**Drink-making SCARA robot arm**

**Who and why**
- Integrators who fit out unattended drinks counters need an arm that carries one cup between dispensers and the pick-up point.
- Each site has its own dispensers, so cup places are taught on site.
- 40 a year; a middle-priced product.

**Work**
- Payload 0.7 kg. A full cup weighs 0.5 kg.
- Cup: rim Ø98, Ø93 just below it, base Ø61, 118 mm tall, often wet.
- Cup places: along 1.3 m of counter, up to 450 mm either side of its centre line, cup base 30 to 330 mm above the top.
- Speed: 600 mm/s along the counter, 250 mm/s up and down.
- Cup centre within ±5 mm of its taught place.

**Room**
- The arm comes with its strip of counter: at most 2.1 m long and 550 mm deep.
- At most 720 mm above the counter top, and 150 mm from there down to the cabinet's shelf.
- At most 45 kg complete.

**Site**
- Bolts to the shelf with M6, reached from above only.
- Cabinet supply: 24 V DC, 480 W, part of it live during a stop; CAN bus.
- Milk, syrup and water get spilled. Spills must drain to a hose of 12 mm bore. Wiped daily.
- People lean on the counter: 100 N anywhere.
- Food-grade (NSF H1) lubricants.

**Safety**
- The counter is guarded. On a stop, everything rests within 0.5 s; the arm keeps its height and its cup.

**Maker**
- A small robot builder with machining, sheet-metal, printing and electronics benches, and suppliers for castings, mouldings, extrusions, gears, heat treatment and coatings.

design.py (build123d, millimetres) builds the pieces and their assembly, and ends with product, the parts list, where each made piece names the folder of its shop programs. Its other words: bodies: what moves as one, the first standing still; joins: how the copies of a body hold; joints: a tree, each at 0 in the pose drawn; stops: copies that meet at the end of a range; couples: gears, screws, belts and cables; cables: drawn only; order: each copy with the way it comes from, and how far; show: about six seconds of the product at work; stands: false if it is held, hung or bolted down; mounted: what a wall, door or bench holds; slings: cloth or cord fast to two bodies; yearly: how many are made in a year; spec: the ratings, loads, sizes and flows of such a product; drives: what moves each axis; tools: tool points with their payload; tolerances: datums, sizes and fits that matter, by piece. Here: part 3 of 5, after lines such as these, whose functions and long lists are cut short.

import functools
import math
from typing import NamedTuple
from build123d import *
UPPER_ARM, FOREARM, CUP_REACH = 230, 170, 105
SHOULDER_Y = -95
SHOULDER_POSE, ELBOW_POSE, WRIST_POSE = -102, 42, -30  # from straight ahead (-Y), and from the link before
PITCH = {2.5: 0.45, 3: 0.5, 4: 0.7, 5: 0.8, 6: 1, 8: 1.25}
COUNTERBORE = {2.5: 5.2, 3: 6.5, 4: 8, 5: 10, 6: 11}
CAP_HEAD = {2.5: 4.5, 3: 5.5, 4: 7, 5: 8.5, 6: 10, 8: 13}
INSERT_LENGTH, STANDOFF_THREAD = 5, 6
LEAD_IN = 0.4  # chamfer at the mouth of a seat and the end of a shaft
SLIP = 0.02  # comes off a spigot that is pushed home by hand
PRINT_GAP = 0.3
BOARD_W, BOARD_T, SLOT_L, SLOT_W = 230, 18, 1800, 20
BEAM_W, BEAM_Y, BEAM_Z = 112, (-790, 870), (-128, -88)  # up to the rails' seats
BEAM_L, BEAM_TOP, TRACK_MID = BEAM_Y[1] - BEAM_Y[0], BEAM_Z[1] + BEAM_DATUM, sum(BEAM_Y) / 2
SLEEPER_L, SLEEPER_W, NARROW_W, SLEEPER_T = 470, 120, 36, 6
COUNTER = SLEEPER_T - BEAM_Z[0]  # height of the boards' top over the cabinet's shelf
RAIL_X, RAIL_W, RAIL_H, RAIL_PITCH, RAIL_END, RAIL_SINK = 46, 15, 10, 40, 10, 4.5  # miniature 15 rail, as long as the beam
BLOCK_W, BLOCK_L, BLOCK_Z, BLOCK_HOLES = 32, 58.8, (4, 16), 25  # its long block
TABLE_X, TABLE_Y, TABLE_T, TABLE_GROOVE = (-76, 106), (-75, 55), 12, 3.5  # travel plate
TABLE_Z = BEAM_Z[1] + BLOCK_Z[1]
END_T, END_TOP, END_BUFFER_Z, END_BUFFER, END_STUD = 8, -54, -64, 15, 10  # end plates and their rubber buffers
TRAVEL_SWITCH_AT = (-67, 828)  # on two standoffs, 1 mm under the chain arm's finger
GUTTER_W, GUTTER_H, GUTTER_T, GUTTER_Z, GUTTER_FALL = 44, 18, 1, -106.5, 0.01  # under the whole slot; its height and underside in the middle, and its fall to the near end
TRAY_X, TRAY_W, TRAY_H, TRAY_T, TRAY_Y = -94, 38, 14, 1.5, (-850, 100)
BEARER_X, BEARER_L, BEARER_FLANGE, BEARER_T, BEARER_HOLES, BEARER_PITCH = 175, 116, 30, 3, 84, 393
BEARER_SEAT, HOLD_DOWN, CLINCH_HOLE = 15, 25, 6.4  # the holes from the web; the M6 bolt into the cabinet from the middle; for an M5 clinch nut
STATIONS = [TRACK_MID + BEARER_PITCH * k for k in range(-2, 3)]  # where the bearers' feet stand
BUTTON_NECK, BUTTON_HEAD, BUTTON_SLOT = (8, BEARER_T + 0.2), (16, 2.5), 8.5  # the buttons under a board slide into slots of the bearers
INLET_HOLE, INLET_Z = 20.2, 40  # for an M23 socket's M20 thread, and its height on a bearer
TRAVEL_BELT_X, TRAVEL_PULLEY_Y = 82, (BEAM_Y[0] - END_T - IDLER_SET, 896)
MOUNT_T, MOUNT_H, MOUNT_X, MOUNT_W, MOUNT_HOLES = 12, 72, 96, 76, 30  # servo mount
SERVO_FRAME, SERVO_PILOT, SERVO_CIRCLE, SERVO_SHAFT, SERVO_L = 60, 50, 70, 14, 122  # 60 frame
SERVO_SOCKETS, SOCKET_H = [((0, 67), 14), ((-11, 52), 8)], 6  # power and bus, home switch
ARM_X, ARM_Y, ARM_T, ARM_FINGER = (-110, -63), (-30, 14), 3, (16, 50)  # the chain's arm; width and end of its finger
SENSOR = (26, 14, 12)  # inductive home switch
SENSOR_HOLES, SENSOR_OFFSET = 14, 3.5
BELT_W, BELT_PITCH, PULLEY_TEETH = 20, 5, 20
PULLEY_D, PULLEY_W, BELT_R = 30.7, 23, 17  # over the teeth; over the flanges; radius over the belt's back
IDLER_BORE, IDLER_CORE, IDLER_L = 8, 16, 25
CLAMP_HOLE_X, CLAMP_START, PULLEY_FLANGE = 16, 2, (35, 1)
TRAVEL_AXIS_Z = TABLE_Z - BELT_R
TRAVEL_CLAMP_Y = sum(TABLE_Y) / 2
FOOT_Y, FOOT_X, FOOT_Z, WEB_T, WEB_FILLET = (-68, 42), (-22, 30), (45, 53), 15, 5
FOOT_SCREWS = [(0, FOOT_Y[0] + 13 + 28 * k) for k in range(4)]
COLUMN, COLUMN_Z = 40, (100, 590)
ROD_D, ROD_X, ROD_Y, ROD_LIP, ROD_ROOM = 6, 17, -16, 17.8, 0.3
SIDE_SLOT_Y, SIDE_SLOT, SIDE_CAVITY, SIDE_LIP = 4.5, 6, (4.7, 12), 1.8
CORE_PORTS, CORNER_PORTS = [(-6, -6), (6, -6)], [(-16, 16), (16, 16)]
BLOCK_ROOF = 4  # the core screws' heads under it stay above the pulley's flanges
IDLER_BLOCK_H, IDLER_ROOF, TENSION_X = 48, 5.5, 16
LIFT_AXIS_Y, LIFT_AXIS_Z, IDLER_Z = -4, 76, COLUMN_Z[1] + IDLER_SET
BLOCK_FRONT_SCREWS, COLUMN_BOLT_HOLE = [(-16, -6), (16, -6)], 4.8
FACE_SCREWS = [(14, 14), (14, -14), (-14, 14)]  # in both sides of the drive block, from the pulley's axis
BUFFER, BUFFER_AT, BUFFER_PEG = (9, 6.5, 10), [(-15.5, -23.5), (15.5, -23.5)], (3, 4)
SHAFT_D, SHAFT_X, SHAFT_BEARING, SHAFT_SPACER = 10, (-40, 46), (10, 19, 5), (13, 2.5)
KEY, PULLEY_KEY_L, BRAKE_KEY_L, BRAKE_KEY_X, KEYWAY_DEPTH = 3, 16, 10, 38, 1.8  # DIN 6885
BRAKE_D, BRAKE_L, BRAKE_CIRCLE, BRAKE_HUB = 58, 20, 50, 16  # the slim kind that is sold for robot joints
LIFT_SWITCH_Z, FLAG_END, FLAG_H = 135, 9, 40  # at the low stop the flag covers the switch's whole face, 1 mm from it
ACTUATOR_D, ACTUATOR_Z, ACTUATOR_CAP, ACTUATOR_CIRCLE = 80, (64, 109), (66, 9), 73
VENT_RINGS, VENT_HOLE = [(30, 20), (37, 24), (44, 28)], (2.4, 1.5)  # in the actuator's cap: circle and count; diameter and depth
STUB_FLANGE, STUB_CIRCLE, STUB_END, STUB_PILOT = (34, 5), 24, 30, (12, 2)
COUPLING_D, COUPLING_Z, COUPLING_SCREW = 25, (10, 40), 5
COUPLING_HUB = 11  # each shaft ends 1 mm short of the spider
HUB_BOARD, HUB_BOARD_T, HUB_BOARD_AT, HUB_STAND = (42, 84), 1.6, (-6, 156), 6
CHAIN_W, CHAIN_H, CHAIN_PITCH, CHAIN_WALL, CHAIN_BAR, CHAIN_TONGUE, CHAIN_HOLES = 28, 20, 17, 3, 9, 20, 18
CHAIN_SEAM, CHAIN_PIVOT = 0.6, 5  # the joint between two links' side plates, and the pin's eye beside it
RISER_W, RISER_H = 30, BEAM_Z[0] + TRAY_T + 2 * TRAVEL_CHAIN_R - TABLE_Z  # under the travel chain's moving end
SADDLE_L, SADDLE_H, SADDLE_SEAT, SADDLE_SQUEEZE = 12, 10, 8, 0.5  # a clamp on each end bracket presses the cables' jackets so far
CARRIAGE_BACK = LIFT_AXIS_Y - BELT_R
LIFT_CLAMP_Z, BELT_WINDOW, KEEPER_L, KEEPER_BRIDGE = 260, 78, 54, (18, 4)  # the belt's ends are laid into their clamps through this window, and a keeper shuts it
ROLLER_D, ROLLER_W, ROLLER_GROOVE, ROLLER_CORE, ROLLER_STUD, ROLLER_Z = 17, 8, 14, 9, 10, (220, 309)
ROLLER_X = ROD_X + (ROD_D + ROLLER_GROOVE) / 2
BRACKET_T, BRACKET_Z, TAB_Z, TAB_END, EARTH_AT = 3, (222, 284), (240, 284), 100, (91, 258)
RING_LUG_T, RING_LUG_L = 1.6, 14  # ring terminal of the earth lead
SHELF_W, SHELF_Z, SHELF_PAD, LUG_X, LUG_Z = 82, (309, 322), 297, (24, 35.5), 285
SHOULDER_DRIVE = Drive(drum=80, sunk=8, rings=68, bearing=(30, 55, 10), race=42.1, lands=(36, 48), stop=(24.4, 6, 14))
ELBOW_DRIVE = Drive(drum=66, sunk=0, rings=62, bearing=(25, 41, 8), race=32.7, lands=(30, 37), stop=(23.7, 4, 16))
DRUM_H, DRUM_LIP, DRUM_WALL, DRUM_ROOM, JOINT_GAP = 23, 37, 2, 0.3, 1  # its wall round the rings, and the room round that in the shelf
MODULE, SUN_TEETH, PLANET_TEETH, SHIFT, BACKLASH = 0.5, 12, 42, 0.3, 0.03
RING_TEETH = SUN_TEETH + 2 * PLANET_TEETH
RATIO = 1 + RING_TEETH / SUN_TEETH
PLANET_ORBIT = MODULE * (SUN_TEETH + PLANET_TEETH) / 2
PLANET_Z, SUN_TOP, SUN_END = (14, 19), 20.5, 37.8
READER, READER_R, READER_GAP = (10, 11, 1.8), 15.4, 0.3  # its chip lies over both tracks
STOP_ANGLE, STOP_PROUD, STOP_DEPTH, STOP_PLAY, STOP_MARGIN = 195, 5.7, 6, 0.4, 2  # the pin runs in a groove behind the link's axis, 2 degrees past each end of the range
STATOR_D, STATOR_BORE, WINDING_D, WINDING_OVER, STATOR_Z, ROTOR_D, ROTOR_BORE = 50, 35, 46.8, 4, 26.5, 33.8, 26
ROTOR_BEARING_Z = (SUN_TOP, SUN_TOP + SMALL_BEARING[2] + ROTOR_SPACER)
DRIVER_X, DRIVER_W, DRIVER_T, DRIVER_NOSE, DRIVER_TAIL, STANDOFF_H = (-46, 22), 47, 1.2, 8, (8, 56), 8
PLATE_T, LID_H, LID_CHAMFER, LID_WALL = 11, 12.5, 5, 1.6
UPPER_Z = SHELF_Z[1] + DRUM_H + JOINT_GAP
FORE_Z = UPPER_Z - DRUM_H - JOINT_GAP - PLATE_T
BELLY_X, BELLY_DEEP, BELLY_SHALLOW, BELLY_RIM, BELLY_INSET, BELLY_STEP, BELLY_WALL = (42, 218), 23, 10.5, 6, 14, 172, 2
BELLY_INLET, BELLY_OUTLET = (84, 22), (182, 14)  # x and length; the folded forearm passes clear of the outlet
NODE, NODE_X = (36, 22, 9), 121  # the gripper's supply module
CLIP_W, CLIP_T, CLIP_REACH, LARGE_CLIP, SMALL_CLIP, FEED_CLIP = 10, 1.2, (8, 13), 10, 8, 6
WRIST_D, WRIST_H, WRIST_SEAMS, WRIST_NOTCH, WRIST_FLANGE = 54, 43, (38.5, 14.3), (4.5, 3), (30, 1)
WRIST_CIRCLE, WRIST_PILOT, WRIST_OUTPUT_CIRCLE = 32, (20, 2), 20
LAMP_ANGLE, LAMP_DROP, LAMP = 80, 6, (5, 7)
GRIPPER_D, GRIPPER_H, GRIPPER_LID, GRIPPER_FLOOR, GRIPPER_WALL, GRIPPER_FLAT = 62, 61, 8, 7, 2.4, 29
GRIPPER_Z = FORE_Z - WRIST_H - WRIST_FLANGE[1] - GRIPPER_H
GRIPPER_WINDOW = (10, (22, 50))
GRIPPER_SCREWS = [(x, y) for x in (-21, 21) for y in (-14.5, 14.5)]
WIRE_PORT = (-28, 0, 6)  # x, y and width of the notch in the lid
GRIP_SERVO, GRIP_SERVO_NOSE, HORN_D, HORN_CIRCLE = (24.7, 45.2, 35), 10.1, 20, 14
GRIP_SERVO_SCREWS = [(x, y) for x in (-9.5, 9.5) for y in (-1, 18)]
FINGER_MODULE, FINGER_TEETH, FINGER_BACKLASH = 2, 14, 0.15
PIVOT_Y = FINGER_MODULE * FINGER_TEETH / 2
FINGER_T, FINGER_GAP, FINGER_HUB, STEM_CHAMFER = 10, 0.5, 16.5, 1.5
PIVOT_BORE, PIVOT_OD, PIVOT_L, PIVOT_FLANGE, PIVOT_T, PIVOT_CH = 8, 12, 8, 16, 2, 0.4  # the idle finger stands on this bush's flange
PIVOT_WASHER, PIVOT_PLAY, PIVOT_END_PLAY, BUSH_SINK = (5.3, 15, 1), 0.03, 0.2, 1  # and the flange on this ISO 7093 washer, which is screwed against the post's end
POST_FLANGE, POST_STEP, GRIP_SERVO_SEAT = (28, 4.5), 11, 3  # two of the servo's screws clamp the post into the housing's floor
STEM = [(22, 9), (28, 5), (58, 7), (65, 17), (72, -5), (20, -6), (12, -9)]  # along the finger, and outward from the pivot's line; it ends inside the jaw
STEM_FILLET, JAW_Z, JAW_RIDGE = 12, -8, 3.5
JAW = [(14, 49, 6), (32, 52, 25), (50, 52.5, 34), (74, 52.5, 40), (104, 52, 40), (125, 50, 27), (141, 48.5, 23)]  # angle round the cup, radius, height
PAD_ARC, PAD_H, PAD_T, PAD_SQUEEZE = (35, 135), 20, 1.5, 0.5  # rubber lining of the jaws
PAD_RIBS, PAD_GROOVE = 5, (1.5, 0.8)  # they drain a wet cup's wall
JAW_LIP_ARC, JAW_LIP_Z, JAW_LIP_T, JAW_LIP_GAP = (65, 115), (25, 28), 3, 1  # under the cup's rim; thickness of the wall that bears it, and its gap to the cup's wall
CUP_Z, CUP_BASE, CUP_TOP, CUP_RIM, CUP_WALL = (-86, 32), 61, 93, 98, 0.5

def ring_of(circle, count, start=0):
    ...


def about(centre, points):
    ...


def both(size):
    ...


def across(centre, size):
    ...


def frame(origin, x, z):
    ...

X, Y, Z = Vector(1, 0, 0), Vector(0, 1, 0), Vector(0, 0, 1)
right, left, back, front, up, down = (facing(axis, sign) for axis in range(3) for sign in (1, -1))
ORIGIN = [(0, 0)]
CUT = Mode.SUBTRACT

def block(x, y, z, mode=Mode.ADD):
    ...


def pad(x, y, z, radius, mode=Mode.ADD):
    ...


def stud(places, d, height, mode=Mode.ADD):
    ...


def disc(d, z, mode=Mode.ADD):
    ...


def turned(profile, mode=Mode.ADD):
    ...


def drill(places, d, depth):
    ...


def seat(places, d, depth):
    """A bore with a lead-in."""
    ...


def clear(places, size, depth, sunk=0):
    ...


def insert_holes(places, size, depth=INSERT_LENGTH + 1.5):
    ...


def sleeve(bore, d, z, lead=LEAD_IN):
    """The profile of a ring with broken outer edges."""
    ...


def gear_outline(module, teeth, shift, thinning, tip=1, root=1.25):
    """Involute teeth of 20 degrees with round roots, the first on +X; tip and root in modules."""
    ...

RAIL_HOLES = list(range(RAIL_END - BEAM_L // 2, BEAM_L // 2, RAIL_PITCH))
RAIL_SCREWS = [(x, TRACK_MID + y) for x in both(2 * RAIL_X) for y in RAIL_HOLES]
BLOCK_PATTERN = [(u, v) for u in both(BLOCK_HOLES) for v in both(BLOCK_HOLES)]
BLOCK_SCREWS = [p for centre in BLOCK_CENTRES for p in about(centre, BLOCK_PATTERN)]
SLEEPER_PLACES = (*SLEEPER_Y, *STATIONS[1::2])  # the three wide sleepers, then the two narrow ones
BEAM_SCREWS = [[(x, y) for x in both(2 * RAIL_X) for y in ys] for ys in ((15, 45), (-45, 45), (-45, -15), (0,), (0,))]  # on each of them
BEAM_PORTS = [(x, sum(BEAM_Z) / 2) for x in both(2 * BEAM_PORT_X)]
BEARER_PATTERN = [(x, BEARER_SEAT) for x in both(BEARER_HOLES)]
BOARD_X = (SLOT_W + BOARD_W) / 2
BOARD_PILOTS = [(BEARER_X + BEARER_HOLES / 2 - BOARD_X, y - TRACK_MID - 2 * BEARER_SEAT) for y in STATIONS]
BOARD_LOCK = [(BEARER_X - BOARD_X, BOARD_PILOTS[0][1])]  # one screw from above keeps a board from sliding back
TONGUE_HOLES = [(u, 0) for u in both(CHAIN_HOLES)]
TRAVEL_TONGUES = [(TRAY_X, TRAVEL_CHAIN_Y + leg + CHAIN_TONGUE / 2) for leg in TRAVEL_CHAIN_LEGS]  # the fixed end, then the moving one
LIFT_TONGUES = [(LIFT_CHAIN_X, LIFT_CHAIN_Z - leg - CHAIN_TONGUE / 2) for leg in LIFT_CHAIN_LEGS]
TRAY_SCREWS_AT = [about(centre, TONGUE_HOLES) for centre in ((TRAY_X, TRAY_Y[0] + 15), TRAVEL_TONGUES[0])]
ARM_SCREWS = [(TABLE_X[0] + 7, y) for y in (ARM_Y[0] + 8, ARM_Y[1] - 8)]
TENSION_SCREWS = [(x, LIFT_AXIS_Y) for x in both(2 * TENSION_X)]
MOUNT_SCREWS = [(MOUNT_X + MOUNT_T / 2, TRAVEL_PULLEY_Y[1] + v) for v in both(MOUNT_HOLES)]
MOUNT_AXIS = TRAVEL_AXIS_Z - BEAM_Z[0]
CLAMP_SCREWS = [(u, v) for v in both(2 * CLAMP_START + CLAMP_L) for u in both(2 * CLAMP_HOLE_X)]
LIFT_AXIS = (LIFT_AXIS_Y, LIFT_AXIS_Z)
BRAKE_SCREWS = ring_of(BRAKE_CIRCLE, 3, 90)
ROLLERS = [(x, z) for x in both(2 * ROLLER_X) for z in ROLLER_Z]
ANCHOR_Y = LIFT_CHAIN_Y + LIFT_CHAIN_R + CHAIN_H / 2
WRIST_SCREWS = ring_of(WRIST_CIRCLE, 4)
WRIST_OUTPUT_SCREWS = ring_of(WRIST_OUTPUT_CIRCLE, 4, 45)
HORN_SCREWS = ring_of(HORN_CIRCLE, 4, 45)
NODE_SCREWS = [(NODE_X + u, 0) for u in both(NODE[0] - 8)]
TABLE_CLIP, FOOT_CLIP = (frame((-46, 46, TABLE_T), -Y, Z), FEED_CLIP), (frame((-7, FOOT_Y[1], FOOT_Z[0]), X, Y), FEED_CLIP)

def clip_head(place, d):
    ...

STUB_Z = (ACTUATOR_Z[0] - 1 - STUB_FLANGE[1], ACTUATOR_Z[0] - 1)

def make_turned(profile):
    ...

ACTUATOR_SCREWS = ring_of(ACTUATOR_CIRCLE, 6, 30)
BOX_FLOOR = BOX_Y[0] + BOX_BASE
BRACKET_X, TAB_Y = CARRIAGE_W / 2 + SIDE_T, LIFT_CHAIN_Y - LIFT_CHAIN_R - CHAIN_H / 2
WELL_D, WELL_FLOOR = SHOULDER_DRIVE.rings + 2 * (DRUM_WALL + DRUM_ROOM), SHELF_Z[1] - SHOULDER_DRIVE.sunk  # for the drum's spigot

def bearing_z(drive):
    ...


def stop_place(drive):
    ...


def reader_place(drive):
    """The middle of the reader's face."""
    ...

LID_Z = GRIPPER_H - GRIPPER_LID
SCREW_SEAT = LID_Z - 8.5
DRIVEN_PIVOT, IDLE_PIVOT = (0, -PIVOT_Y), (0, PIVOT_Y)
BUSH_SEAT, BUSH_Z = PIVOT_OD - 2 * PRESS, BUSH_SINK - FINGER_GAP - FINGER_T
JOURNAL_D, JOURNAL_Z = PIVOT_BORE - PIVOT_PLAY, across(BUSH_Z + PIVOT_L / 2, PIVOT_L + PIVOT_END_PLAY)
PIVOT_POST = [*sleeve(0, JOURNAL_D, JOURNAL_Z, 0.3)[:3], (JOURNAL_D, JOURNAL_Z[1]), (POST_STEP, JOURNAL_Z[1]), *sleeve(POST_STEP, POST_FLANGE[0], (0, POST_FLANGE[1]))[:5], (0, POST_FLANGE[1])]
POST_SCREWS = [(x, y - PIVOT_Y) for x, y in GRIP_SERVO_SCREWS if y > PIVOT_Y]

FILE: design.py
def gripper_round(inset, z, mode=Mode.ADD):
    with BuildSketch(Plane.XY.offset(z[0])) as outline:
        Circle(GRIPPER_D / 2 - inset)
        with Locations((GRIPPER_FLAT - inset, 0)):
            Rectangle(GRIPPER_D, GRIPPER_D, align=(Align.MIN, Align.CENTER), mode=CUT)
    extrude(outline.sketch, z[1] - z[0], mode=mode)


def make_gripper_lid():
    with BuildPart() as lid:
        gripper_round(0, (LID_Z, GRIPPER_H))
        chamfer(lid.edges().group_by(Axis.Z)[0], LEAD_IN)
        clear(down(LID_Z, WRIST_OUTPUT_SCREWS), 3, GRIPPER_LID, sunk=3)
        drill(up(GRIPPER_H, ORIGIN), STUB_PILOT[0] + PRINT_GAP, 3)
        clear(down(LID_Z, GRIPPER_SCREWS), 3, GRIPPER_LID)
        insert_holes(up(GRIPPER_H, GRIPPER_SCREWS), 3, INSERT_LENGTH)
        pad((-GRIPPER_D, WIRE_PORT[0] + 6), both(WIRE_PORT[2]), (LID_Z, GRIPPER_H), 2, CUT)
    return lid.part


def make_gripper_housing():
    with BuildPart() as housing:
        gripper_round(0, (0, LID_Z))
        gripper_round(GRIPPER_WALL, (GRIPPER_FLOOR, LID_Z), CUT)
        stud(up(0, GRIPPER_SCREWS), COUNTERBORE[3] + 3.5, LID_Z)
        clear(down(0, GRIPPER_SCREWS), 3, LID_Z, sunk=SCREW_SEAT)
        drill(down(0, [DRIVEN_PIVOT]), HORN_D + 1, GRIPPER_FLOOR)
        seat(down(0, [IDLE_PIVOT]), POST_FLANGE[0] + PRINT_GAP, POST_FLANGE[1])
        clear(down(0, GRIP_SERVO_SCREWS), 2.5, GRIPPER_FLOOR, sunk=GRIP_SERVO_SEAT)
        block((GRIPPER_FLAT - 1, GRIPPER_D), both(GRIPPER_WINDOW[0]), GRIPPER_WINDOW[1], CUT)
    return housing.part


def make_pivot_post():
    with BuildPart() as post:
        turned(PIVOT_POST)
        drill(down(JOURNAL_Z[0], ORIGIN), 5, POST_FLANGE[1] - JOURNAL_Z[0])
        clear(down(0, POST_SCREWS), 2.5, POST_FLANGE[1], sunk=GRIP_SERVO_SEAT)
    return post.part


def cup_profile(inset=0):
    return [(0, CUP_Z[0] + inset), (CUP_BASE - 2 * inset, CUP_Z[0] + inset), (CUP_TOP - 2 * inset, CUP_Z[1]), (0, CUP_Z[1])]


def cup_radius(z):
    return (CUP_BASE + (CUP_TOP - CUP_BASE) * (z - CUP_Z[0]) / (CUP_Z[1] - CUP_Z[0])) / 2


def jaw_lip():
    """The wall that rises from a jaw to the cup's rim; the cup's room is cut out of it with the jaw's."""
    z = (JAW_Z, JAW_LIP_Z[1])
    with BuildPart() as lip:
        with BuildSketch(Plane.XZ.rotated((0, 0, (JAW_LIP_ARC[0] - JAW_LIP_ARC[1]) / 2))):
            Polygon(*[(cup_radius(h) + grow, h) for grow, span in ((PAD_T + JAW_LIP_T, z), (0, z[::-1])) for h in span], align=None)
        revolve(axis=Axis.Z, revolution_arc=JAW_LIP_ARC[1] - JAW_LIP_ARC[0])
    return lip.part


def make_finger(side):
    """The driven (-1) or idle (1) finger, about its pivot; the toothed hubs mesh."""
    cup, z = Pos(CUP_REACH, -side * PIVOT_Y), (-FINGER_GAP - FINGER_T, -FINGER_GAP)
    ribs = []
    for angle, radius, height in JAW:
        middle = JAW_Z if ribs else sum(z) / 2  # the first rib lies inside the stem
        low, high, edge = *across(middle, height), radius - JAW_RIDGE * height / JAW[3][2]
        corners = [(CUP_BASE / 2, 0, low), (edge, 0, low), (radius, 0, middle), (edge, 0, high), (CUP_BASE / 2, 0, high)]
        ribs.append(cup * Rot(0, 0, 180 - side * angle) * Face(Wire.make_polygon(corners)))
    teeth = gear_outline(FINGER_MODULE, FINGER_TEETH, 0, FINGER_BACKLASH).rotate(Axis.Z, (side > 0) * 180 / FINGER_TEETH)
    with BuildPart() as finger:
        with BuildSketch(Plane.XY.offset(z[0])) as stem:
            Polygon(*[(x, side * y) for x, y in ((0, FINGER_HUB), *STEM, (0, 0))], align=None)
            fillet([stem.vertices().sort_by_distance((x, side * y))[0] for x, y in STEM[1:3]], STEM_FILLET)
        extrude(amount=FINGER_T, dir=(0, 0, 1))
        chamfer([edge for edge in finger.edges().filter_by(Plane.XY) if edge.center().X > FINGER_HUB / 2], STEM_CHAMFER)
        loft(ribs, ruled=True)
        add(cup * Rot(0, 0, 180 - side * sum(JAW_LIP_ARC) / 2) * jaw_lip())
        extrude(Pos(0, 0, z[0]) * teeth, FINGER_T, dir=(0, 0, 1))
        with Locations(Pos(0, 0, z[0]) * Rot(0, 0, 90 - 90 * side)):
            Cylinder(FINGER_HUB, FINGER_T, arc_size=180, align=None)
        room = [(CUP_Z[0], PAD_T), (JAW_LIP_Z[0], PAD_T), (JAW_LIP_Z[0], JAW_LIP_GAP), (CUP_Z[1], JAW_LIP_GAP)]
        add(cup * make_turned([(0, CUP_Z[0]), *[(2 * (cup_radius(h) + gap), h) for h, gap in room], (0, CUP_Z[1])]), mode=CUT)
        if side > 0:
            drill(down(z[0], ORIGIN), PIVOT_FLANGE + 1, BUSH_SINK + PIVOT_T)
            seat(down(BUSH_Z + PIVOT_T, ORIGIN), BUSH_SEAT, FINGER_T)
        else:
            clear(down(z[0], HORN_SCREWS), 2.5, FINGER_T, sunk=3)
    return finger.part


def make_driven_finger():
    return make_finger(-1)


def make_idle_finger():
    return make_finger(1)


def socket(size, top, depth):
    with BuildSketch(Plane.XY.offset(top)) as hexagon:
        RegularPolygon({2.5: 2, 3: 2.5, 4: 3, 5: 4, 6: 5, 8: 6}[size] / 2, 6, major_radius=False)
    extrude(hexagon.sketch, -depth, mode=CUT)


@functools.cache
def make_screw(standard, size, length):
    tip = [(0, -length), (size * 0.8, -length), (size, size * 0.1 - length)]
    head = {"ISO4762": [(size, 0), (CAP_HEAD.get(size), 0), (CAP_HEAD.get(size), size)],
            "ISO7380": [(size, 0), (1.9 * size, 0), (1.9 * size, 0.1 * size), (1.6 * size, 0.36 * size), (size, 0.55 * size)],
            "TAPPING": [(size, 0), (1.9 * size, 0), (1.9 * size, 0.4 * size), (1.3 * size, 0.7 * size)],
            "ISO10642": [(size, -0.62 * size), (2.24 * size, 0)],
            "ISO4026": [(size, 0)]}[standard]
    with BuildPart() as screw:
        turned([*tip, *head, (0, head[-1][1])])
        if standard != "TAPPING":
            socket(size if standard == "ISO4762" or size < 3 else max(k for k in PITCH if k < size), head[-1][1], 0.45 * size)
    return screw.part


@functools.cache
def make_ring(bore, d, z):
    return make_turned([(bore, z[0]), (d, z[0]), (d, z[1]), (bore, z[1])])


def hexagon(across, z):
    with BuildSketch(Plane.XY.offset(z[0])) as outline:
        RegularPolygon(across / 2, 6, major_radius=False)
    extrude(outline.sketch, z[1] - z[0])


def make_nut(across, size, height):
    with BuildPart() as nut:
        hexagon(across, (0, height))
        disc(size, (0, height), CUT)
    return nut.part


def make_standoff():
    with BuildPart() as standoff:
        hexagon(5, (0, STANDOFF_H))
        drill(up(STANDOFF_H, ORIGIN), 2.5, STANDOFF_THREAD)
        disc(2.5, (-STANDOFF_THREAD, 0))
    return standoff.part


def make_pin(d, length):
    return make_turned(sleeve(0, d, (0, length), 0.3))


def make_key(length):
    with BuildPart() as key:
        with BuildSketch(Plane.YZ.offset(SHAFT_D / 2 - KEYWAY_DEPTH)):
            SlotOverall(length, KEY, rotation=90)
        extrude(amount=KEY)
    return key.part


def keyed_bore(d, key, z):
    disc(d, z, CUT)
    block((0, d / 2 + key / 2), both(key), z, CUT)


def make_rail():
    with BuildPart() as rail:
        block(both(RAIL_W), both(BEAM_L), (0, RAIL_H))
        for side in (-1, 1):
            block((side * (RAIL_W / 2 - 1.2), side * RAIL_W), both(BEAM_L), (5.5, 8), CUT)
        holes = up(RAIL_H, [(0, y) for y in RAIL_HOLES])
        drill(holes, 3.5, RAIL_H)
        drill(holes, 6, RAIL_SINK)
    return rail.part


def make_rail_block():
    with BuildPart() as runner:
        block(both(BLOCK_W), both(BLOCK_L), BLOCK_Z)
        block(both(RAIL_W - 2.3), both(BLOCK_L), (0, RAIL_H), CUT)
        for z in ((0, 5.55), (7.95, RAIL_H + 0.05)):
            block(both(RAIL_W + 0.1), both(BLOCK_L), z, CUT)
        drill(up(BLOCK_Z[1], BLOCK_PATTERN), 3, 4)
    return runner.part


def make_belt(centres):
    """Along x from the first pulley."""
    with BuildPart() as belt:
        with BuildSketch():
            with Locations((centres / 2, 0)):
                SlotCenterToCenter(centres, 2 * BELT_R)
                SlotCenterToCenter(centres, PULLEY_D, mode=CUT)
        extrude(amount=BELT_W / 2, both=True)
    return belt.part


def toothed_wheel():
    face = PULLEY_W - 2 * PULLEY_FLANGE[1]
    disc(PULLEY_D, both(face))
    drill(up(face / 2, ring_of(PULLEY_D - 1.2, PULLEY_TEETH, 9)), 3.05, face)
    stud(up(face / 2, ORIGIN) + down(-face / 2, ORIGIN), *PULLEY_FLANGE)


PULLEY_HOLE = back(PULLEY_D / 2, ORIGIN)


def make_lift_pulley():
    with BuildPart() as pulley:
        toothed_wheel()
        keyed_bore(SHAFT_D, KEY, both(PULLEY_W))
    return pulley.part


def make_travel_pulley():
    with BuildPart() as pulley:
        toothed_wheel()
        keyed_bore(SERVO_SHAFT, 5, both(PULLEY_W))
        drill(PULLEY_HOLE, 4, PULLEY_D / 2)
    return pulley.part


def make_idler():
    with BuildPart() as idler:
        toothed_wheel()
        disc(IDLER_CORE, both(PULLEY_W), CUT)
    return idler.part


def make_idler_core():
    return make_turned([(IDLER_BORE, -IDLER_L / 2), (IDLER_CORE - 4, -IDLER_L / 2), (IDLER_CORE - 4, -PULLEY_W / 2), (IDLER_CORE - 0.05, -PULLEY_W / 2),
                        (IDLER_CORE - 0.05, PULLEY_W / 2), (IDLER_CORE - 4, PULLEY_W / 2), (IDLER_CORE - 4, IDLER_L / 2), (IDLER_BORE, IDLER_L / 2)])


SERVO_HOLES = down(0, ring_of(SERVO_CIRCLE, 4, 45))
SERVO_REACH = MOUNT_X + MOUNT_T - TRAVEL_BELT_X


def make_servo():
    with BuildPart() as servo:
        pad(both(SERVO_FRAME), both(SERVO_FRAME), (0, 12), 5)
        disc(SERVO_FRAME - 2, (12, 44))
        pad(both(SERVO_FRAME), both(SERVO_FRAME), (44, SERVO_L), 8)
        disc(SERVO_PILOT, (-3, 0))
        for place, d in SERVO_SOCKETS:
            stud(left(-SERVO_FRAME / 2, [place]), d, SOCKET_H)
        disc(SERVO_SHAFT + 0.05, (-3, 20), CUT)
        drill(SERVO_HOLES, 5, 10)
    return servo.part


def make_servo_shaft():
    with BuildPart() as shaft:
        disc(SERVO_SHAFT, (-SERVO_REACH - PULLEY_W / 2, 20))
        block((0, SERVO_SHAFT / 2 + 2), both(5), (-SERVO_REACH - 9, 9 - SERVO_REACH))
    return shaft.part


def make_end_buffer():
    return make_turned([(0, -END_STUD), (4, -END_STUD), (4, 0), (END_BUFFER, 0), (END_BUFFER, END_BUFFER), (0, END_BUFFER)])


def make_bumper():
    with BuildPart() as bumper:
        pad(both(BUFFER[0]), both(BUFFER[1]), (0, BUFFER[2]), 2.5)
        fillet(bumper.edges().group_by(Axis.Z)[-1], 1.2)
        disc(BUFFER_PEG[0] + 0.3, (-BUFFER_PEG[1], 0))
    return bumper.part


SENSOR_PATTERN = [(x, 0) for x in both(SENSOR_HOLES)]


def make_sensor():
    with BuildPart() as sensor:
        pad(both(SENSOR[0]), [y - SENSOR_OFFSET for y in both(SENSOR[1])], (0, SENSOR[2]), 1)
        drill(up(SENSOR[2], SENSOR_PATTERN), 3.2, SENSOR[2])
        drill(up(SENSOR[2], SENSOR_PATTERN), 6, SENSOR[2] - 6)
    return sensor.part


def make_slot_nut():
    with BuildPart() as nut:
        block(both(SENSOR_HOLES - 2), both(10), (-3.5, 0))
        disc(3, (-3.5, 0), CUT)
    return nut.part


# M23 power socket for one hole: its flange lies on the panel's front, z = 0, and the plug comes from +z
INLET_THREAD, INLET_FLANGE, INLET_NUT = (20, 1.5, 10), (25, 4), (24, 3)  # diameter, pitch and length; across flats and height
INLET_NOSE, INLET_MOUTH, INLET_KEY = (23, 26), 20, (2.2, 0.6)  # M23 x 1 for the plug's ring, and its end; the bore and the keyway for the plug
INLET_BORE, INSULATOR_Z, CONTACT_Z = 16, (-10, 12), (-12, 22)
INLET_CONTACTS = {2: ORIGIN + ring_of(11, 4, 180)[:3], 1: ring_of(11, 12, 45)[:4]}  # by diameter: earth in the middle and three for power; four for signals


def make_inlet_shell():
    (thread, _, length), (nose, end) = INLET_THREAD, INLET_NOSE
    with BuildPart() as shell:
        turned(sleeve(0, thread, (-length, INLET_FLANGE[1])))
        turned(sleeve(0, nose, (0, end)))
        hexagon(INLET_FLANGE[0], (0, INLET_FLANGE[1]))
        disc(INLET_BORE, (-length, end), CUT)
        seat(up(end, ORIGIN), INLET_MOUTH, end - INSULATOR_Z[1])
        block(both(INLET_KEY[0]), (0, INLET_MOUTH / 2 + INLET_KEY[1]), (INSULATOR_Z[1], end), CUT)
    return shell.part


def make_inlet_insert():
    with BuildPart() as insert:
        disc(INLET_BORE - 3 * SLIP, INSULATOR_Z)
        for d, points in INLET_CONTACTS.items():
            drill(up(INSULATOR_Z[1], points), d + 3 * SLIP, INSULATOR_Z[1] - INSULATOR_Z[0])
    return insert.part

def make_inlet_pins():
    """The cable's cores are crimped into their rear ends."""
    with BuildPart() as pins:
        for d, points in INLET_CONTACTS.items():
            stud(up(CONTACT_Z[0], points), d, CONTACT_Z[1] - CONTACT_Z[0])
        chamfer(pins.edges().group_by(Axis.Z)[-1], 0.2)
    return pins.part


# The travel home switch's standoff
SWITCH_POST_M = 3  # both threads, major diameter
SWITCH_POST_PITCH = 0.5  # thread pitch
SWITCH_POST_L = 40  # length of the hexagon, the height that it gives
SWITCH_POST_STUD = 6  # stud length
SWITCH_POST_AF = 5.5  # width across flats
SWITCH_POST_DEPTH = 6  # female thread depth


def make_switch_post_standoff():
    up, down = (Align.CENTER, Align.CENTER, Align.MIN), (Align.CENTER, Align.CENTER, Align.MAX)
    with BuildPart() as standoff:
        Cylinder(0.59 * SWITCH_POST_AF, SWITCH_POST_L, align=up)
        chamfer(standoff.edges().filter_by(GeomType.CIRCLE), 0.08 * SWITCH_POST_AF)  # turned ends, which cut the hexagon's corners
        with BuildSketch():
            RegularPolygon(SWITCH_POST_AF / 2, 6, major_radius=False, rotation=30)
        extrude(amount=SWITCH_POST_L, mode=Mode.INTERSECT)
        with Locations((0, 0, SWITCH_POST_L)):
            Cylinder(SWITCH_POST_M / 2, SWITCH_POST_DEPTH, align=down, mode=Mode.SUBTRACT)  # female thread, at its major diameter
        Cylinder(SWITCH_POST_M / 2 - 0.65 * SWITCH_POST_PITCH, 1.5 * SWITCH_POST_PITCH, align=down)  # undercut
        with Locations((0, 0, -1.5 * SWITCH_POST_PITCH)):
            Cylinder(SWITCH_POST_M / 2, SWITCH_POST_STUD - 1.5 * SWITCH_POST_PITCH, align=down)  # stud
        chamfer(standoff.edges().group_by(Axis.Z)[0], 0.6 * SWITCH_POST_PITCH)
    return standoff.part


def make_grommet():
    bore, lip, flange = 8, 25, 2
    return make_turned([(bore, -flange), (lip, -flange), (lip, 0), (INLET_HOLE, 0), (INLET_HOLE, BEARER_T), (lip, BEARER_T), (lip, BEARER_T + flange), (bore, BEARER_T + flange)])


def make_chain(radius, legs, inner_tongue):
    """A cable chain: its bend is about the origin, the fixed leg lies at -y, and both legs run to -x."""
    half, arc = CHAIN_H / 2, math.pi * radius
    length = sum(legs) + arc
    count = round(length / CHAIN_PITCH)

    def along(s):
        if s < legs[0]:
            return Pos(s - legs[0], -radius)
        turn = min(s - legs[0], arc) / radius
        return Rot(0, 0, math.degrees(turn)) * Pos(s - legs[0] - turn * radius, -radius)

    with BuildPart() as chain:
        with BuildSketch():
            Circle(radius + half)
            Circle(radius - half, mode=CUT)
            Rectangle(length, length, align=(Align.MAX, Align.CENTER), mode=CUT)
            for side, leg in zip((-1, 1), legs):
                with Locations((0, side * radius)):
                    Rectangle(leg, CHAIN_H, align=(Align.MAX, Align.CENTER))
            with Locations(*[along(length * k / count) * Pos(0, side * half) for k in range(1, count) for side in (-1, 1)]):
                Rectangle(2.4, 2.4, rotation=45, mode=CUT)
        extrude(amount=CHAIN_W / 2, both=True)
        with BuildSketch(*[Plane.XY.offset(z) for z in both(CHAIN_W)]):
            with Locations(*[along(length * k / count) for k in range(1, count)]):
                Rectangle(CHAIN_SEAM, CHAIN_H)
            with Locations(*[along(length * k / count + CHAIN_PIVOT) for k in range(count)]):
                Circle(CHAIN_PIVOT / 2)
        extrude(amount=CHAIN_SEAM, both=True, mode=CUT)
        block(both(2 * length), both(2 * length), both(CHAIN_W - 2 * CHAIN_WALL), CUT)
        with Locations(*[along(length * (k + 0.5) / count) * Pos(0, side * (half - 1.5)) for k in range(count) for side in (-1, 1)]):
            Box(CHAIN_BAR, 2, CHAIN_W - CHAIN_WALL)
        for leg, face, way in ((legs[0], -radius - half, 1), (legs[1], radius - half, 1) if inner_tongue else (legs[1], radius + half, -1)):
            block((-leg - CHAIN_TONGUE, 3 - leg), (face, face + way * CHAIN_WALL), both(CHAIN_W))
            clear(back(face + CHAIN_WALL, [(-leg - CHAIN_TONGUE / 2, z) for z in both(CHAIN_HOLES)]), 3, 2 * CHAIN_WALL)
    return chain.part


def make_brake():
    with BuildPart() as brake:
        turned([(BRAKE_HUB + 1, 0), (BRAKE_D, 0), (BRAKE_D, BRAKE_L), (BRAKE_HUB + 1, BRAKE_L), (BRAKE_HUB + 1, 5), (40.2, 5), (40.2, 2), (BRAKE_HUB + 1, 2)])
        drill(up(BRAKE_L, BRAKE_SCREWS), 3.2, BRAKE_L)
        drill(up(BRAKE_L, BRAKE_SCREWS), 6, 3.5)
    return brake.part


def make_brake_rotor():
    with BuildPart() as rotor:
        disc(BRAKE_HUB, (2, 14))
        disc(40, (2, 5))
        keyed_bore(SHAFT_D, KEY, (2, 14))
    return rotor.part


ACTUATOR_HOLES, STUB_HOLES = up(ACTUATOR_Z[1], ACTUATOR_SCREWS), down(STUB_Z[1], ring_of(STUB_CIRCLE, 4, 45))
ACTUATOR_END = ACTUATOR_Z[1] + ACTUATOR_CAP[1]


def make_lift_actuator():
    cap = ACTUATOR_CAP[0]
    with BuildPart() as case:
        turned([(0, ACTUATOR_Z[0] + 9), (STUB_FLANGE[0] + 0.1, ACTUATOR_Z[0] + 9), (STUB_FLANGE[0] + 0.1, ACTUATOR_Z[0]), (ACTUATOR_D, ACTUATOR_Z[0]), (ACTUATOR_D, ACTUATOR_Z[1]),
                (cap, ACTUATOR_Z[1]), (cap, ACTUATOR_END - 2), (cap - 4, ACTUATOR_END), (cap - 14, ACTUATOR_END), (cap - 15, ACTUATOR_END - 0.6), (0, ACTUATOR_END - 0.6)])
        clear(ACTUATOR_HOLES, 3, ACTUATOR_Z[1] - ACTUATOR_Z[0])
        block((-cap / 2 - 4, 2 - cap / 2), both(14), (ACTUATOR_Z[1] + 2, ACTUATOR_END))  # socket
        drill(up(ACTUATOR_END - 0.6, [p for ring in VENT_RINGS for p in ring_of(*ring)]), *VENT_HOLE)
    return case.part


def make_lift_output():
    with BuildPart() as flange:
        disc(STUB_FLANGE[0], (STUB_Z[1], ACTUATOR_Z[0] + 9))
        drill(down(STUB_Z[1], ORIGIN), STUB_PILOT[0], STUB_PILOT[1] + 1)
        drill(STUB_HOLES, 3, 7)
    return flange.part


COUPLING_HOLES = right(COUPLING_D / 2, [(0, COUPLING_Z[0] + COUPLING_SCREW), (0, COUPLING_Z[1] - COUPLING_SCREW)])


def make_coupling():
    with BuildPart() as coupling:
        turned(sleeve(0, COUPLING_D, COUPLING_Z))
        drill(down(COUPLING_Z[0], ORIGIN) + up(COUPLING_Z[1], ORIGIN), SHAFT_D, COUPLING_HUB)
        turned(sleeve(COUPLING_D - 3, COUPLING_D + 2, [sum(COUPLING_Z) / 2 + z for z in both(2)]), CUT)
        drill(COUPLING_HOLES, 4, COUPLING_D / 2)
    return coupling.part


def make_roller():
    with BuildPart() as roller:
        turned(sleeve(ROLLER_CORE, ROLLER_D, both(ROLLER_W)))
        Torus(ROLLER_X - ROD_X + 0.05, ROD_D / 2 + 0.05, mode=CUT)
    return roller.part


ROLLER_SEAT = CARRIAGE_BACK - ROD_Y


def make_roller_stud():
    with BuildPart() as pin:
        turned([(0, ROLLER_SEAT - ROLLER_STUD), (5, ROLLER_SEAT - ROLLER_STUD), (5, ROLLER_SEAT), (ROLLER_CORE - 0.04, ROLLER_SEAT), (ROLLER_CORE - 0.04, ROLLER_W / 2), (0, ROLLER_W / 2)])
        socket(4, ROLLER_W / 2, 3)
    return pin.part


def make_stator(stack):
    with BuildPart() as stator:
        turned(sleeve(STATOR_BORE, STATOR_D, (STATOR_Z, STATOR_Z + stack), 0.1))
        with Locations(Pos(0, 0, STATOR_Z + stack / 2)), PolarLocations((STATOR_BORE + WINDING_D) / 4 + 0.2, 18):
            Box(5, 5.6, stack + 2 * WINDING_OVER)
    return stator.part


def make_rotor(stack):
    with BuildPart() as rotor:
        turned(sleeve(ROTOR_BORE, ROTOR_D, (STATOR_Z, STATOR_Z + stack), 0.1))
        with Locations(Pos(0, 0, STATOR_Z + stack / 2)), PolarLocations(ROTOR_D / 2, 20):
            Box(3, 0.8, stack, mode=CUT)
    return rotor.part


WRIST_HOLES, WRIST_OUTPUT_HOLES = up(0, WRIST_SCREWS), down(-WRIST_H - WRIST_FLANGE[1], WRIST_OUTPUT_SCREWS)
LAMP_PLACE = Rot(0, 0, LAMP_ANGLE) * Pos(WRIST_D / 2, 0, -LAMP_DROP)


def make_wrist_actuator():
    with BuildPart() as case:
        turned([(0, 7 - WRIST_H), (WRIST_FLANGE[0] + 0.1, 7 - WRIST_H), (WRIST_FLANGE[0] + 0.1, -WRIST_H), (WRIST_D - 1, -WRIST_H), (WRIST_D, 0.5 - WRIST_H),
                *[p for z in WRIST_SEAMS for p in ((WRIST_D, -z - 0.3), (WRIST_D - 0.8, -z), (WRIST_D, 0.3 - z))], (WRIST_D, 0), (WRIST_PILOT[0], 0), WRIST_PILOT, (0, WRIST_PILOT[1])])
        drill(WRIST_HOLES, 3, 6.5)
        drill(down(-WRIST_H, ring_of(WRIST_D - 3, 6, 30)), *WRIST_NOTCH)
        with Locations(LAMP_PLACE):
            Box(4, *LAMP, mode=CUT)
    return case.part


def make_wrist_lamp():
    with BuildPart() as lamp:
        with Locations(LAMP_PLACE):
            Box(2, *LAMP, align=(Align.MAX, Align.CENTER, Align.CENTER))
    return lamp.part


def make_wrist_output():
    face = -WRIST_H - WRIST_FLANGE[1]
    with BuildPart() as flange:
        disc(WRIST_FLANGE[0], (face, 7 - WRIST_H))
        disc(STUB_PILOT[0], (face - STUB_PILOT[1], face))
        drill(WRIST_OUTPUT_HOLES, 3, 6.5)
    return flange.part


GRIP_SERVO_HOLES, HORN_HOLES = down(GRIPPER_FLOOR, GRIP_SERVO_SCREWS), down(-FINGER_GAP, HORN_SCREWS)


def make_grip_servo():
    start = DRIVEN_PIVOT[1] - GRIP_SERVO_NOSE
    with BuildPart() as case:
        pad(both(GRIP_SERVO[0]), (start, start + GRIP_SERVO[1]), (GRIPPER_FLOOR, GRIPPER_FLOOR + GRIP_SERVO[2]), 2)
        drill(down(GRIPPER_FLOOR, [DRIVEN_PIVOT]), 6.05, 8)
        drill(GRIP_SERVO_HOLES, 2.5, 5.5)
    return case.part


def make_grip_horn():
    with BuildPart() as horn:
        disc(HORN_D, (-FINGER_GAP, GRIPPER_FLOOR - 0.5))
        disc(6, (0, GRIPPER_FLOOR + 8))
        drill(HORN_HOLES, 2.5, 6.5)
    return horn.part


def make_pivot_bush():
    with BuildPart() as bush:
        with Locations((0, 0, PIVOT_T - PIVOT_L)):
            Cylinder(PIVOT_OD / 2, PIVOT_L, align=(Align.CENTER, Align.CENTER, Align.MIN))
        Cylinder(PIVOT_FLANGE / 2, PIVOT_T, align=(Align.CENTER, Align.CENTER, Align.MIN))
        Cylinder(PIVOT_BORE / 2, 3 * PIVOT_L, mode=Mode.SUBTRACT)
        rims = bush.edges().filter_by(GeomType.CIRCLE).group_by(Axis.Z)
        chamfer(rims[0] + rims[-1], PIVOT_CH)
    return bush.part


def make_cross_outer(drive):
    return make_ring(drive.race + 0.1, drive.bearing[1], bearing_z(drive))


def make_cross_inner(drive):
    return make_ring(drive.bearing[0], drive.race, bearing_z(drive))


def make_reader():
    with BuildPart() as reader:
        pad(both(READER[0]), both(READER[1]), (0, READER[2]), 1.6)
    return reader.part


def make_clinch_nut():
    return make_turned([(5, -0.9), (CLINCH_HOLE, -0.9), (CLINCH_HOLE, 0), (8.7, 0), (8.7, 2), (5, 2)])


def make_node():
    with BuildPart() as node:
        pad(both(NODE[0]), both(NODE[1]), (0, 2), 2)
        pad(both(NODE[0] - 16), both(NODE[1]), (2, NODE[2]), 1)
        clear(up(2, about((-NODE_X, 0), NODE_SCREWS)), 3, 2)
    return node.part


def make_cup():
    with BuildPart() as cup:
        turned(cup_profile())
        turned(sleeve(0, CUP_RIM, (CUP_Z[1] - 3, CUP_Z[1]), 1))
        turned(cup_profile(CUP_WALL), CUT)
    return cup.part


def make_cable_tie(bore):
    with BuildPart() as tie:
        disc(bore + 2, both(2.5))
        block((bore / 2 + 0.2, bore / 2 + 4.4), both(4.4), both(3.6))
        disc(bore, both(4), CUT)
    return tie.part


@functools.cache
def make_clip(d):
    """The cable runs along y."""
    axis = front(CLIP_W / 2, [(0, d / 2 + CLIP_T)])
    with BuildPart() as clip:
        stud(axis, d + 2 * CLIP_T, CLIP_W)
        block((0, d / 2 + CLIP_REACH[1]), both(CLIP_W), (0, 2 * CLIP_T))
        stud(axis, d, CLIP_W, CUT)
        drill([clip_head(Pos(), d)], 4.4, 2 * CLIP_T)
    return clip.part


def make_earth_lug():
    with BuildPart() as lug:
        disc(8, (0, RING_LUG_T))
        block((0, RING_LUG_L - 6), both(4.2), (0, RING_LUG_T))
        stud(right(RING_LUG_L - 7, [(0, 2.15)]), 4.2, 7)
        disc(4.3, (0, RING_LUG_T), CUT)
    return lug.part


def make_jaw_pad():
    """Stuck inside a jaw; the cup squeezes it a little."""
    z = [JAW_Z + h for h in both(PAD_H)]
    with BuildPart() as strip:
        with BuildSketch(Plane.XZ.rotated((0, 0, (PAD_ARC[0] - PAD_ARC[1]) / 2))):
            Polygon(*[(cup_radius(h) + grow, h) for grow, span in ((PAD_T, z), (-PAD_SQUEEZE, z[::-1])) for h in span], align=None)
            with Locations(*[(cup_radius(h) - PAD_SQUEEZE, h) for h in [z[0] + PAD_H * k / PAD_RIBS for k in range(1, PAD_RIBS)]]):
                Rectangle(2 * PAD_GROOVE[1], PAD_GROOVE[0], mode=CUT)
        revolve(axis=Axis.Z, revolution_arc=PAD_ARC[1] - PAD_ARC[0])
    return strip.part


FLIP = Rot(180, 0, 0)
BASE = Pos(0, 0, COUNTER)
SLEEPERS = [Pos(0, y, 0) for y in SLEEPER_PLACES]
SIDE_TURNS = (180, 0)  # the left board and its bearers are the right ones turned round
BEARER_FRAMES = [Pos(0, y, SLEEPER_T) * Rot(0, 0, turn) * Pos(BEARER_X, -BEARER_SEAT) for turn in SIDE_TURNS for y in STATIONS]
BOARDS = [BASE * Pos(0, TRACK_MID) * Rot(0, 0, turn) * Pos(BOARD_X, 0) for turn in SIDE_TURNS]
BUTTONS = [board * p for board in BOARDS for p in down(-BOARD_T, BOARD_PILOTS)]
WEB_FRONT, WEB_BACK = (face(y, [(0, INLET_Z)])[0] for face, y in ((front, -BEARER_T / 2), (back, BEARER_T / 2)))
INLETS, GROMMETS = [BEARER_FRAMES[2] * WEB_BACK, BEARER_FRAMES[7] * WEB_FRONT], [bearer * WEB_FRONT * Pos(0, 0, -BEARER_T) for bearer in BEARER_FRAMES[8:]]
GUTTER = BASE * Pos(0, TRACK_MID, GUTTER_Z) * Rot(math.degrees(math.atan(GUTTER_FALL)), 0, 0)
GUTTER_WALLS = [GUTTER * frame((0, side * SLOT_L / 2, 0), -side * X, side * Y) for side in (-1, 1)]
GUTTER_CLEATS = [GUTTER * frame((0, y, 0), X, Y) for y in (BEAM_L / 2 - 1 - GUTTER_T, BEAM_L / 2 + END_T + 1)]
ENDS = [BASE * frame((0, BEAM_Y[0], 0), X, -Y), BASE * frame((0, BEAM_Y[1], 0), -X, Y)]
TABLE = BASE * Pos(0, 0, TABLE_Z)
MOUNT = BASE * frame((MOUNT_X, TRAVEL_PULLEY_Y[1], BEAM_Z[0]), Y, X)
IDLER_BLOCKS = [ENDS[0] * Pos(TRAVEL_BELT_X, TRAVEL_AXIS_Z, END_T) * Rot(0, 0, 180) * Pos(0, -LIFT_AXIS_Y, -COLUMN_Z[1]), BASE]
SERVO = MOUNT * Pos(0, MOUNT_AXIS, MOUNT_T)
TRAVEL_WHEELS = [BASE * frame((TRAVEL_BELT_X, y, TRAVEL_AXIS_Z), Y, X) for y in TRAVEL_PULLEY_Y]  # idler, pulley
TRAVEL_SWITCH = frame((*TRAVEL_SWITCH_AT, SLEEPER_T + SWITCH_POST_L), -Y, Z)
LIFT_SWITCH = BASE * frame((COLUMN / 2, SIDE_SLOT_Y, LIFT_SWITCH_Z), -Z, X)
PULLEY = BASE * frame((0, *LIFT_AXIS), -Y, X)
AXLES = [place * frame((0, LIFT_AXIS_Y, IDLER_Z), Y, X) for place in IDLER_BLOCKS]
IDLER = AXLES[1]
MOTOR = BASE * frame((-COLUMN / 2, *LIFT_AXIS), -Y, -X)
BRAKE = BASE * frame((FOOT_X[1], *LIFT_AXIS), Y, X)
HUB = BASE * frame((HUB_BOARD_AT[0], BOX_FLOOR + HUB_STAND, HUB_BOARD_AT[1]), -X, Y)
CLAMP_SIDES = [Rot(0, 0, turn) * Pos(0, CLAMP_START) for turn in (180, 0)]
TRAVEL_CLAMP, LIFT_CLAMP = TABLE * Pos(TRAVEL_BELT_X, TRAVEL_CLAMP_Y), BASE * frame((0, CARRIAGE_BACK, LIFT_CLAMP_Z), X, -Y)
SADDLES = [  # on the chains' end brackets: the travel's fixed and moving one, then the lift's
    Pos(*TRAVEL_TONGUES[0], SLEEPER_T + TRAY_T + CHAIN_WALL), TABLE * Pos(*TRAVEL_TONGUES[1], RISER_H + CHAIN_WALL),
    *[BASE * frame((x, y, z), X, way) for (x, z), y, way in zip(LIFT_TONGUES, (ANCHOR_Y - CHAIN_WALL, TAB_Y + CHAIN_WALL), (-Y, Y))]]
ROLLER_FRAMES = [BASE * p for p in back(ROD_Y, ROLLERS)]
BEARING_FRAMES = [PULLEY * turn * Pos(0, 0, PULLEY_W / 2) for turn in (FLIP, Pos())]  # left, right: where each spacer starts
SHOULDER = BASE * frame((0, SHOULDER_Y, WELL_FLOOR + DRUM_H), -Y, -Z)
UPPER = BASE * Pos(0, SHOULDER_Y, UPPER_Z) * Rot(0, 0, SHOULDER_POSE - 90)
ELBOW = UPPER * Pos(UPPER_ARM, 0, -DRUM_H)
FORE = ELBOW * Rot(0, 0, ELBOW_POSE) * Pos(0, 0, -JOINT_GAP - PLATE_T)
WRIST = FORE * Pos(FOREARM, 0)
GRIPPER = WRIST * Pos(0, 0, GRIPPER_Z - FORE_Z) * Rot(0, 0, WRIST_POSE)
DRIVEN, IDLE = GRIPPER * Pos(*DRIVEN_PIVOT), GRIPPER * Pos(*IDLE_PIVOT)
EARTH_LUG = BASE * frame((EARTH_AT[0], TAB_Y, EARTH_AT[1]), -Z, Y) * Rot(0, 0, 25)
DRIVES, DRIVE_SIZES, DRIVE_TURNS = (SHOULDER, ELBOW), (SHOULDER_DRIVE, ELBOW_DRIVE), (-SHOULDER_POSE, ELBOW_POSE)
DRIVE_BACKS = (DRUM_H + WELL_FLOOR - SHELF_PAD, DRUM_H + PLATE_T)  # z of the face under the bolts' heads
CARRIERS = [drive * Rot(0, 0, turn) for drive, turn in zip(DRIVES, DRIVE_TURNS)]
ROTORS = [drive * Rot(0, 0, RATIO * turn) for drive, turn in zip(DRIVES, DRIVE_TURNS)]
PLANETS = [carrier * Rot(0, 0, 120 * k) * Pos(PLANET_ORBIT, 0, PLANET_Z[0]) * Rot(0, 0, (180 - RING_TEETH * turn) / PLANET_TEETH) for carrier, turn in zip(CARRIERS, DRIVE_TURNS) for k in range(3)]
READERS = [drive * reader_place(sizes) for drive, sizes in zip(DRIVES, DRIVE_SIZES)]
OUTPUT_FACES = [carrier * Pos(0, 0, -sizes.sunk) for carrier, sizes in zip(CARRIERS, DRIVE_SIZES)]
STOP_PINS = [drive * Pos(*stop_place(sizes), -sizes.sunk - STOP_PROUD) for drive, sizes in zip(DRIVES, DRIVE_SIZES)]
ROTOR_BEARINGS = [rotor * Pos(0, 0, z) for rotor in ROTORS for z in ROTOR_BEARING_Z]
DRIVERS = [drive * Pos(0, 0, z + STANDOFF_H + DRIVER_T) * FLIP for drive, z in zip(DRIVES, DRIVE_BACKS)]


def on(place, places):
    return [place * p for p in places]


def at(place, *point):
    return (place * Pos(*point)).position


def axis_of(place):
    return at(place, 0, 0, 1) - place.position


# The gripper's wires arch over the wrist
LOOP_CENTRE, LOOP_R, LOOP_TURN, LOOP_SWEEP, LOOP_FOOT = (15, -13, 20), 49.5, -17, (175, -55), (-48.5, -20)
LOOP = Pos(WRIST.position) * Pos(*LOOP_CENTRE) * Rot(0, 0, LOOP_TURN) * Rot(90, 0, 0)
TIES = [LOOP * Pos(*LOOP_FOOT) * Rot(90, 0, 0) * Rot(0, 0, 110), *[LOOP * Rot(0, 0, angle) * Pos(LOOP_R, 0) * Rot(90, 0, 0) for angle in (122, -33, -42)]]
TIES.append(GRIPPER * Pos(WIRE_PORT[0] + 4, 0, LID_Z - 2.5))  # under the lid's notch, it takes the wires' pull
LOOM_TIE = UPPER * Pos(BELLY_OUTLET[0], 0, -BELLY_SHALLOW - 2.5) * Rot(0, 0, 180)

CAP, BUTTON, FLAT, GRUB = "ISO4762", "ISO7380", "ISO10642", "ISO4026"
CLAMP_HEADS = up(TABLE_T, CLAMP_SCREWS)
SENSOR_HEADS, SADDLE_HEADS = up(6, SENSOR_PATTERN), up(SADDLE_SEAT, TONGUE_HOLES)
BLOCK_HEADS, TENSION_HEADS = (up(COLUMN_Z[1] + IDLER_BLOCK_H, points) for points in (CORNER_PORTS, TENSION_SCREWS))
SCREWS = {  # name: body, standard, size, length, places
    "Beam screw": ("track", FLAT, 5, 14, [p for sleeper, row in zip(SLEEPERS, BEAM_SCREWS) for p in on(sleeper, down(0, row))]),
    "Mount screw": ("track", FLAT, 5, 16, down(0, MOUNT_SCREWS)),
    "Bearer screw": ("track", BUTTON, 5, 8, [p for bearer in BEARER_FRAMES for p in on(bearer, up(BEARER_T, BEARER_PATTERN))]),
    "Board screw": ("track", "TAPPING", 4.2, 19, [button * Pos(0, 0, BUTTON_NECK[1] + BUTTON_HEAD[1]) for button in BUTTONS]),
    "Board lock screw": ("track", FLAT, 5, 25, [p for board in BOARDS for p in on(board, up(0, BOARD_LOCK))]),
    "Rail screw": ("track", CAP, 3, 12, on(BASE, up(BEAM_Z[1] + RAIL_H - RAIL_SINK, RAIL_SCREWS))),
    "End screw": ("track", CAP, 6, 20, [p for end in ENDS for p in on(end, up(END_T, BEAM_PORTS))]),
    "Servo screw": ("track", CAP, 5, 20, on(SERVO * Pos(0, 0, -MOUNT_T), SERVO_HOLES)),
    "Idler screw": ("track", CAP, 4, 55, on(IDLER_BLOCKS[0], BLOCK_HEADS)),
    "Travel tension screw, thread lock": ("track", CAP, 4, 30, on(IDLER_BLOCKS[0], TENSION_HEADS)),
    "Tray screw": ("track", BUTTON, 3, 6, up(SLEEPER_T + TRAY_T, TRAY_SCREWS_AT[0])),
    "Chain root screw": ("track", CAP, 3, 18, on(SADDLES[0], SADDLE_HEADS)),
    "Travel switch screw": ("track", CAP, 3, 10, on(TRAVEL_SWITCH, SENSOR_HEADS)),
    "Pulley screw, thread lock": ("travel pulley", GRUB, 4, 6, on(TRAVEL_WHEELS[1], back(SERVO_SHAFT / 2 + 6, ORIGIN))),
    "Block screw": ("column", CAP, 3, 10, on(TABLE, up(TABLE_T - 5.5, BLOCK_SCREWS))),
    "Foot screw": ("column", CAP, 6, 20, on(TABLE, down(3, FOOT_SCREWS))),
    "Travel clamp screw": ("column", CAP, 4, 12, on(TRAVEL_CLAMP, CLAMP_HEADS)),
    "Arm screw": ("column", CAP, 3, 12, on(TABLE, up(TABLE_T - ARM_T, ARM_SCREWS))),
    "Chain end screw": ("column", CAP, 3, 40, on(SADDLES[1], SADDLE_HEADS)),
    "Feed clip screw": ("column", BUTTON, 4, 8, [TABLE * clip_head(*TABLE_CLIP), BASE * clip_head(*FOOT_CLIP)]),
    "Core screw": ("column", BUTTON, 5, 16, on(BASE, down(COLUMN_Z[0] - BLOCK_ROOF, CORE_PORTS))),
    "Column bolt": ("column", CAP, 4, 65, on(BASE, down(FOOT_Z[0], CORNER_PORTS))),
    "Flange screw": ("column", FLAT, 4, 14, on(BASE, down(FOOT_Z[0], BLOCK_FRONT_SCREWS))),
    "Cheek screw": ("column", FLAT, 4, 16, on(BRAKE, up(0, FACE_SCREWS))),
    "Top screw": ("column", CAP, 4, 60, on(BASE, BLOCK_HEADS)),
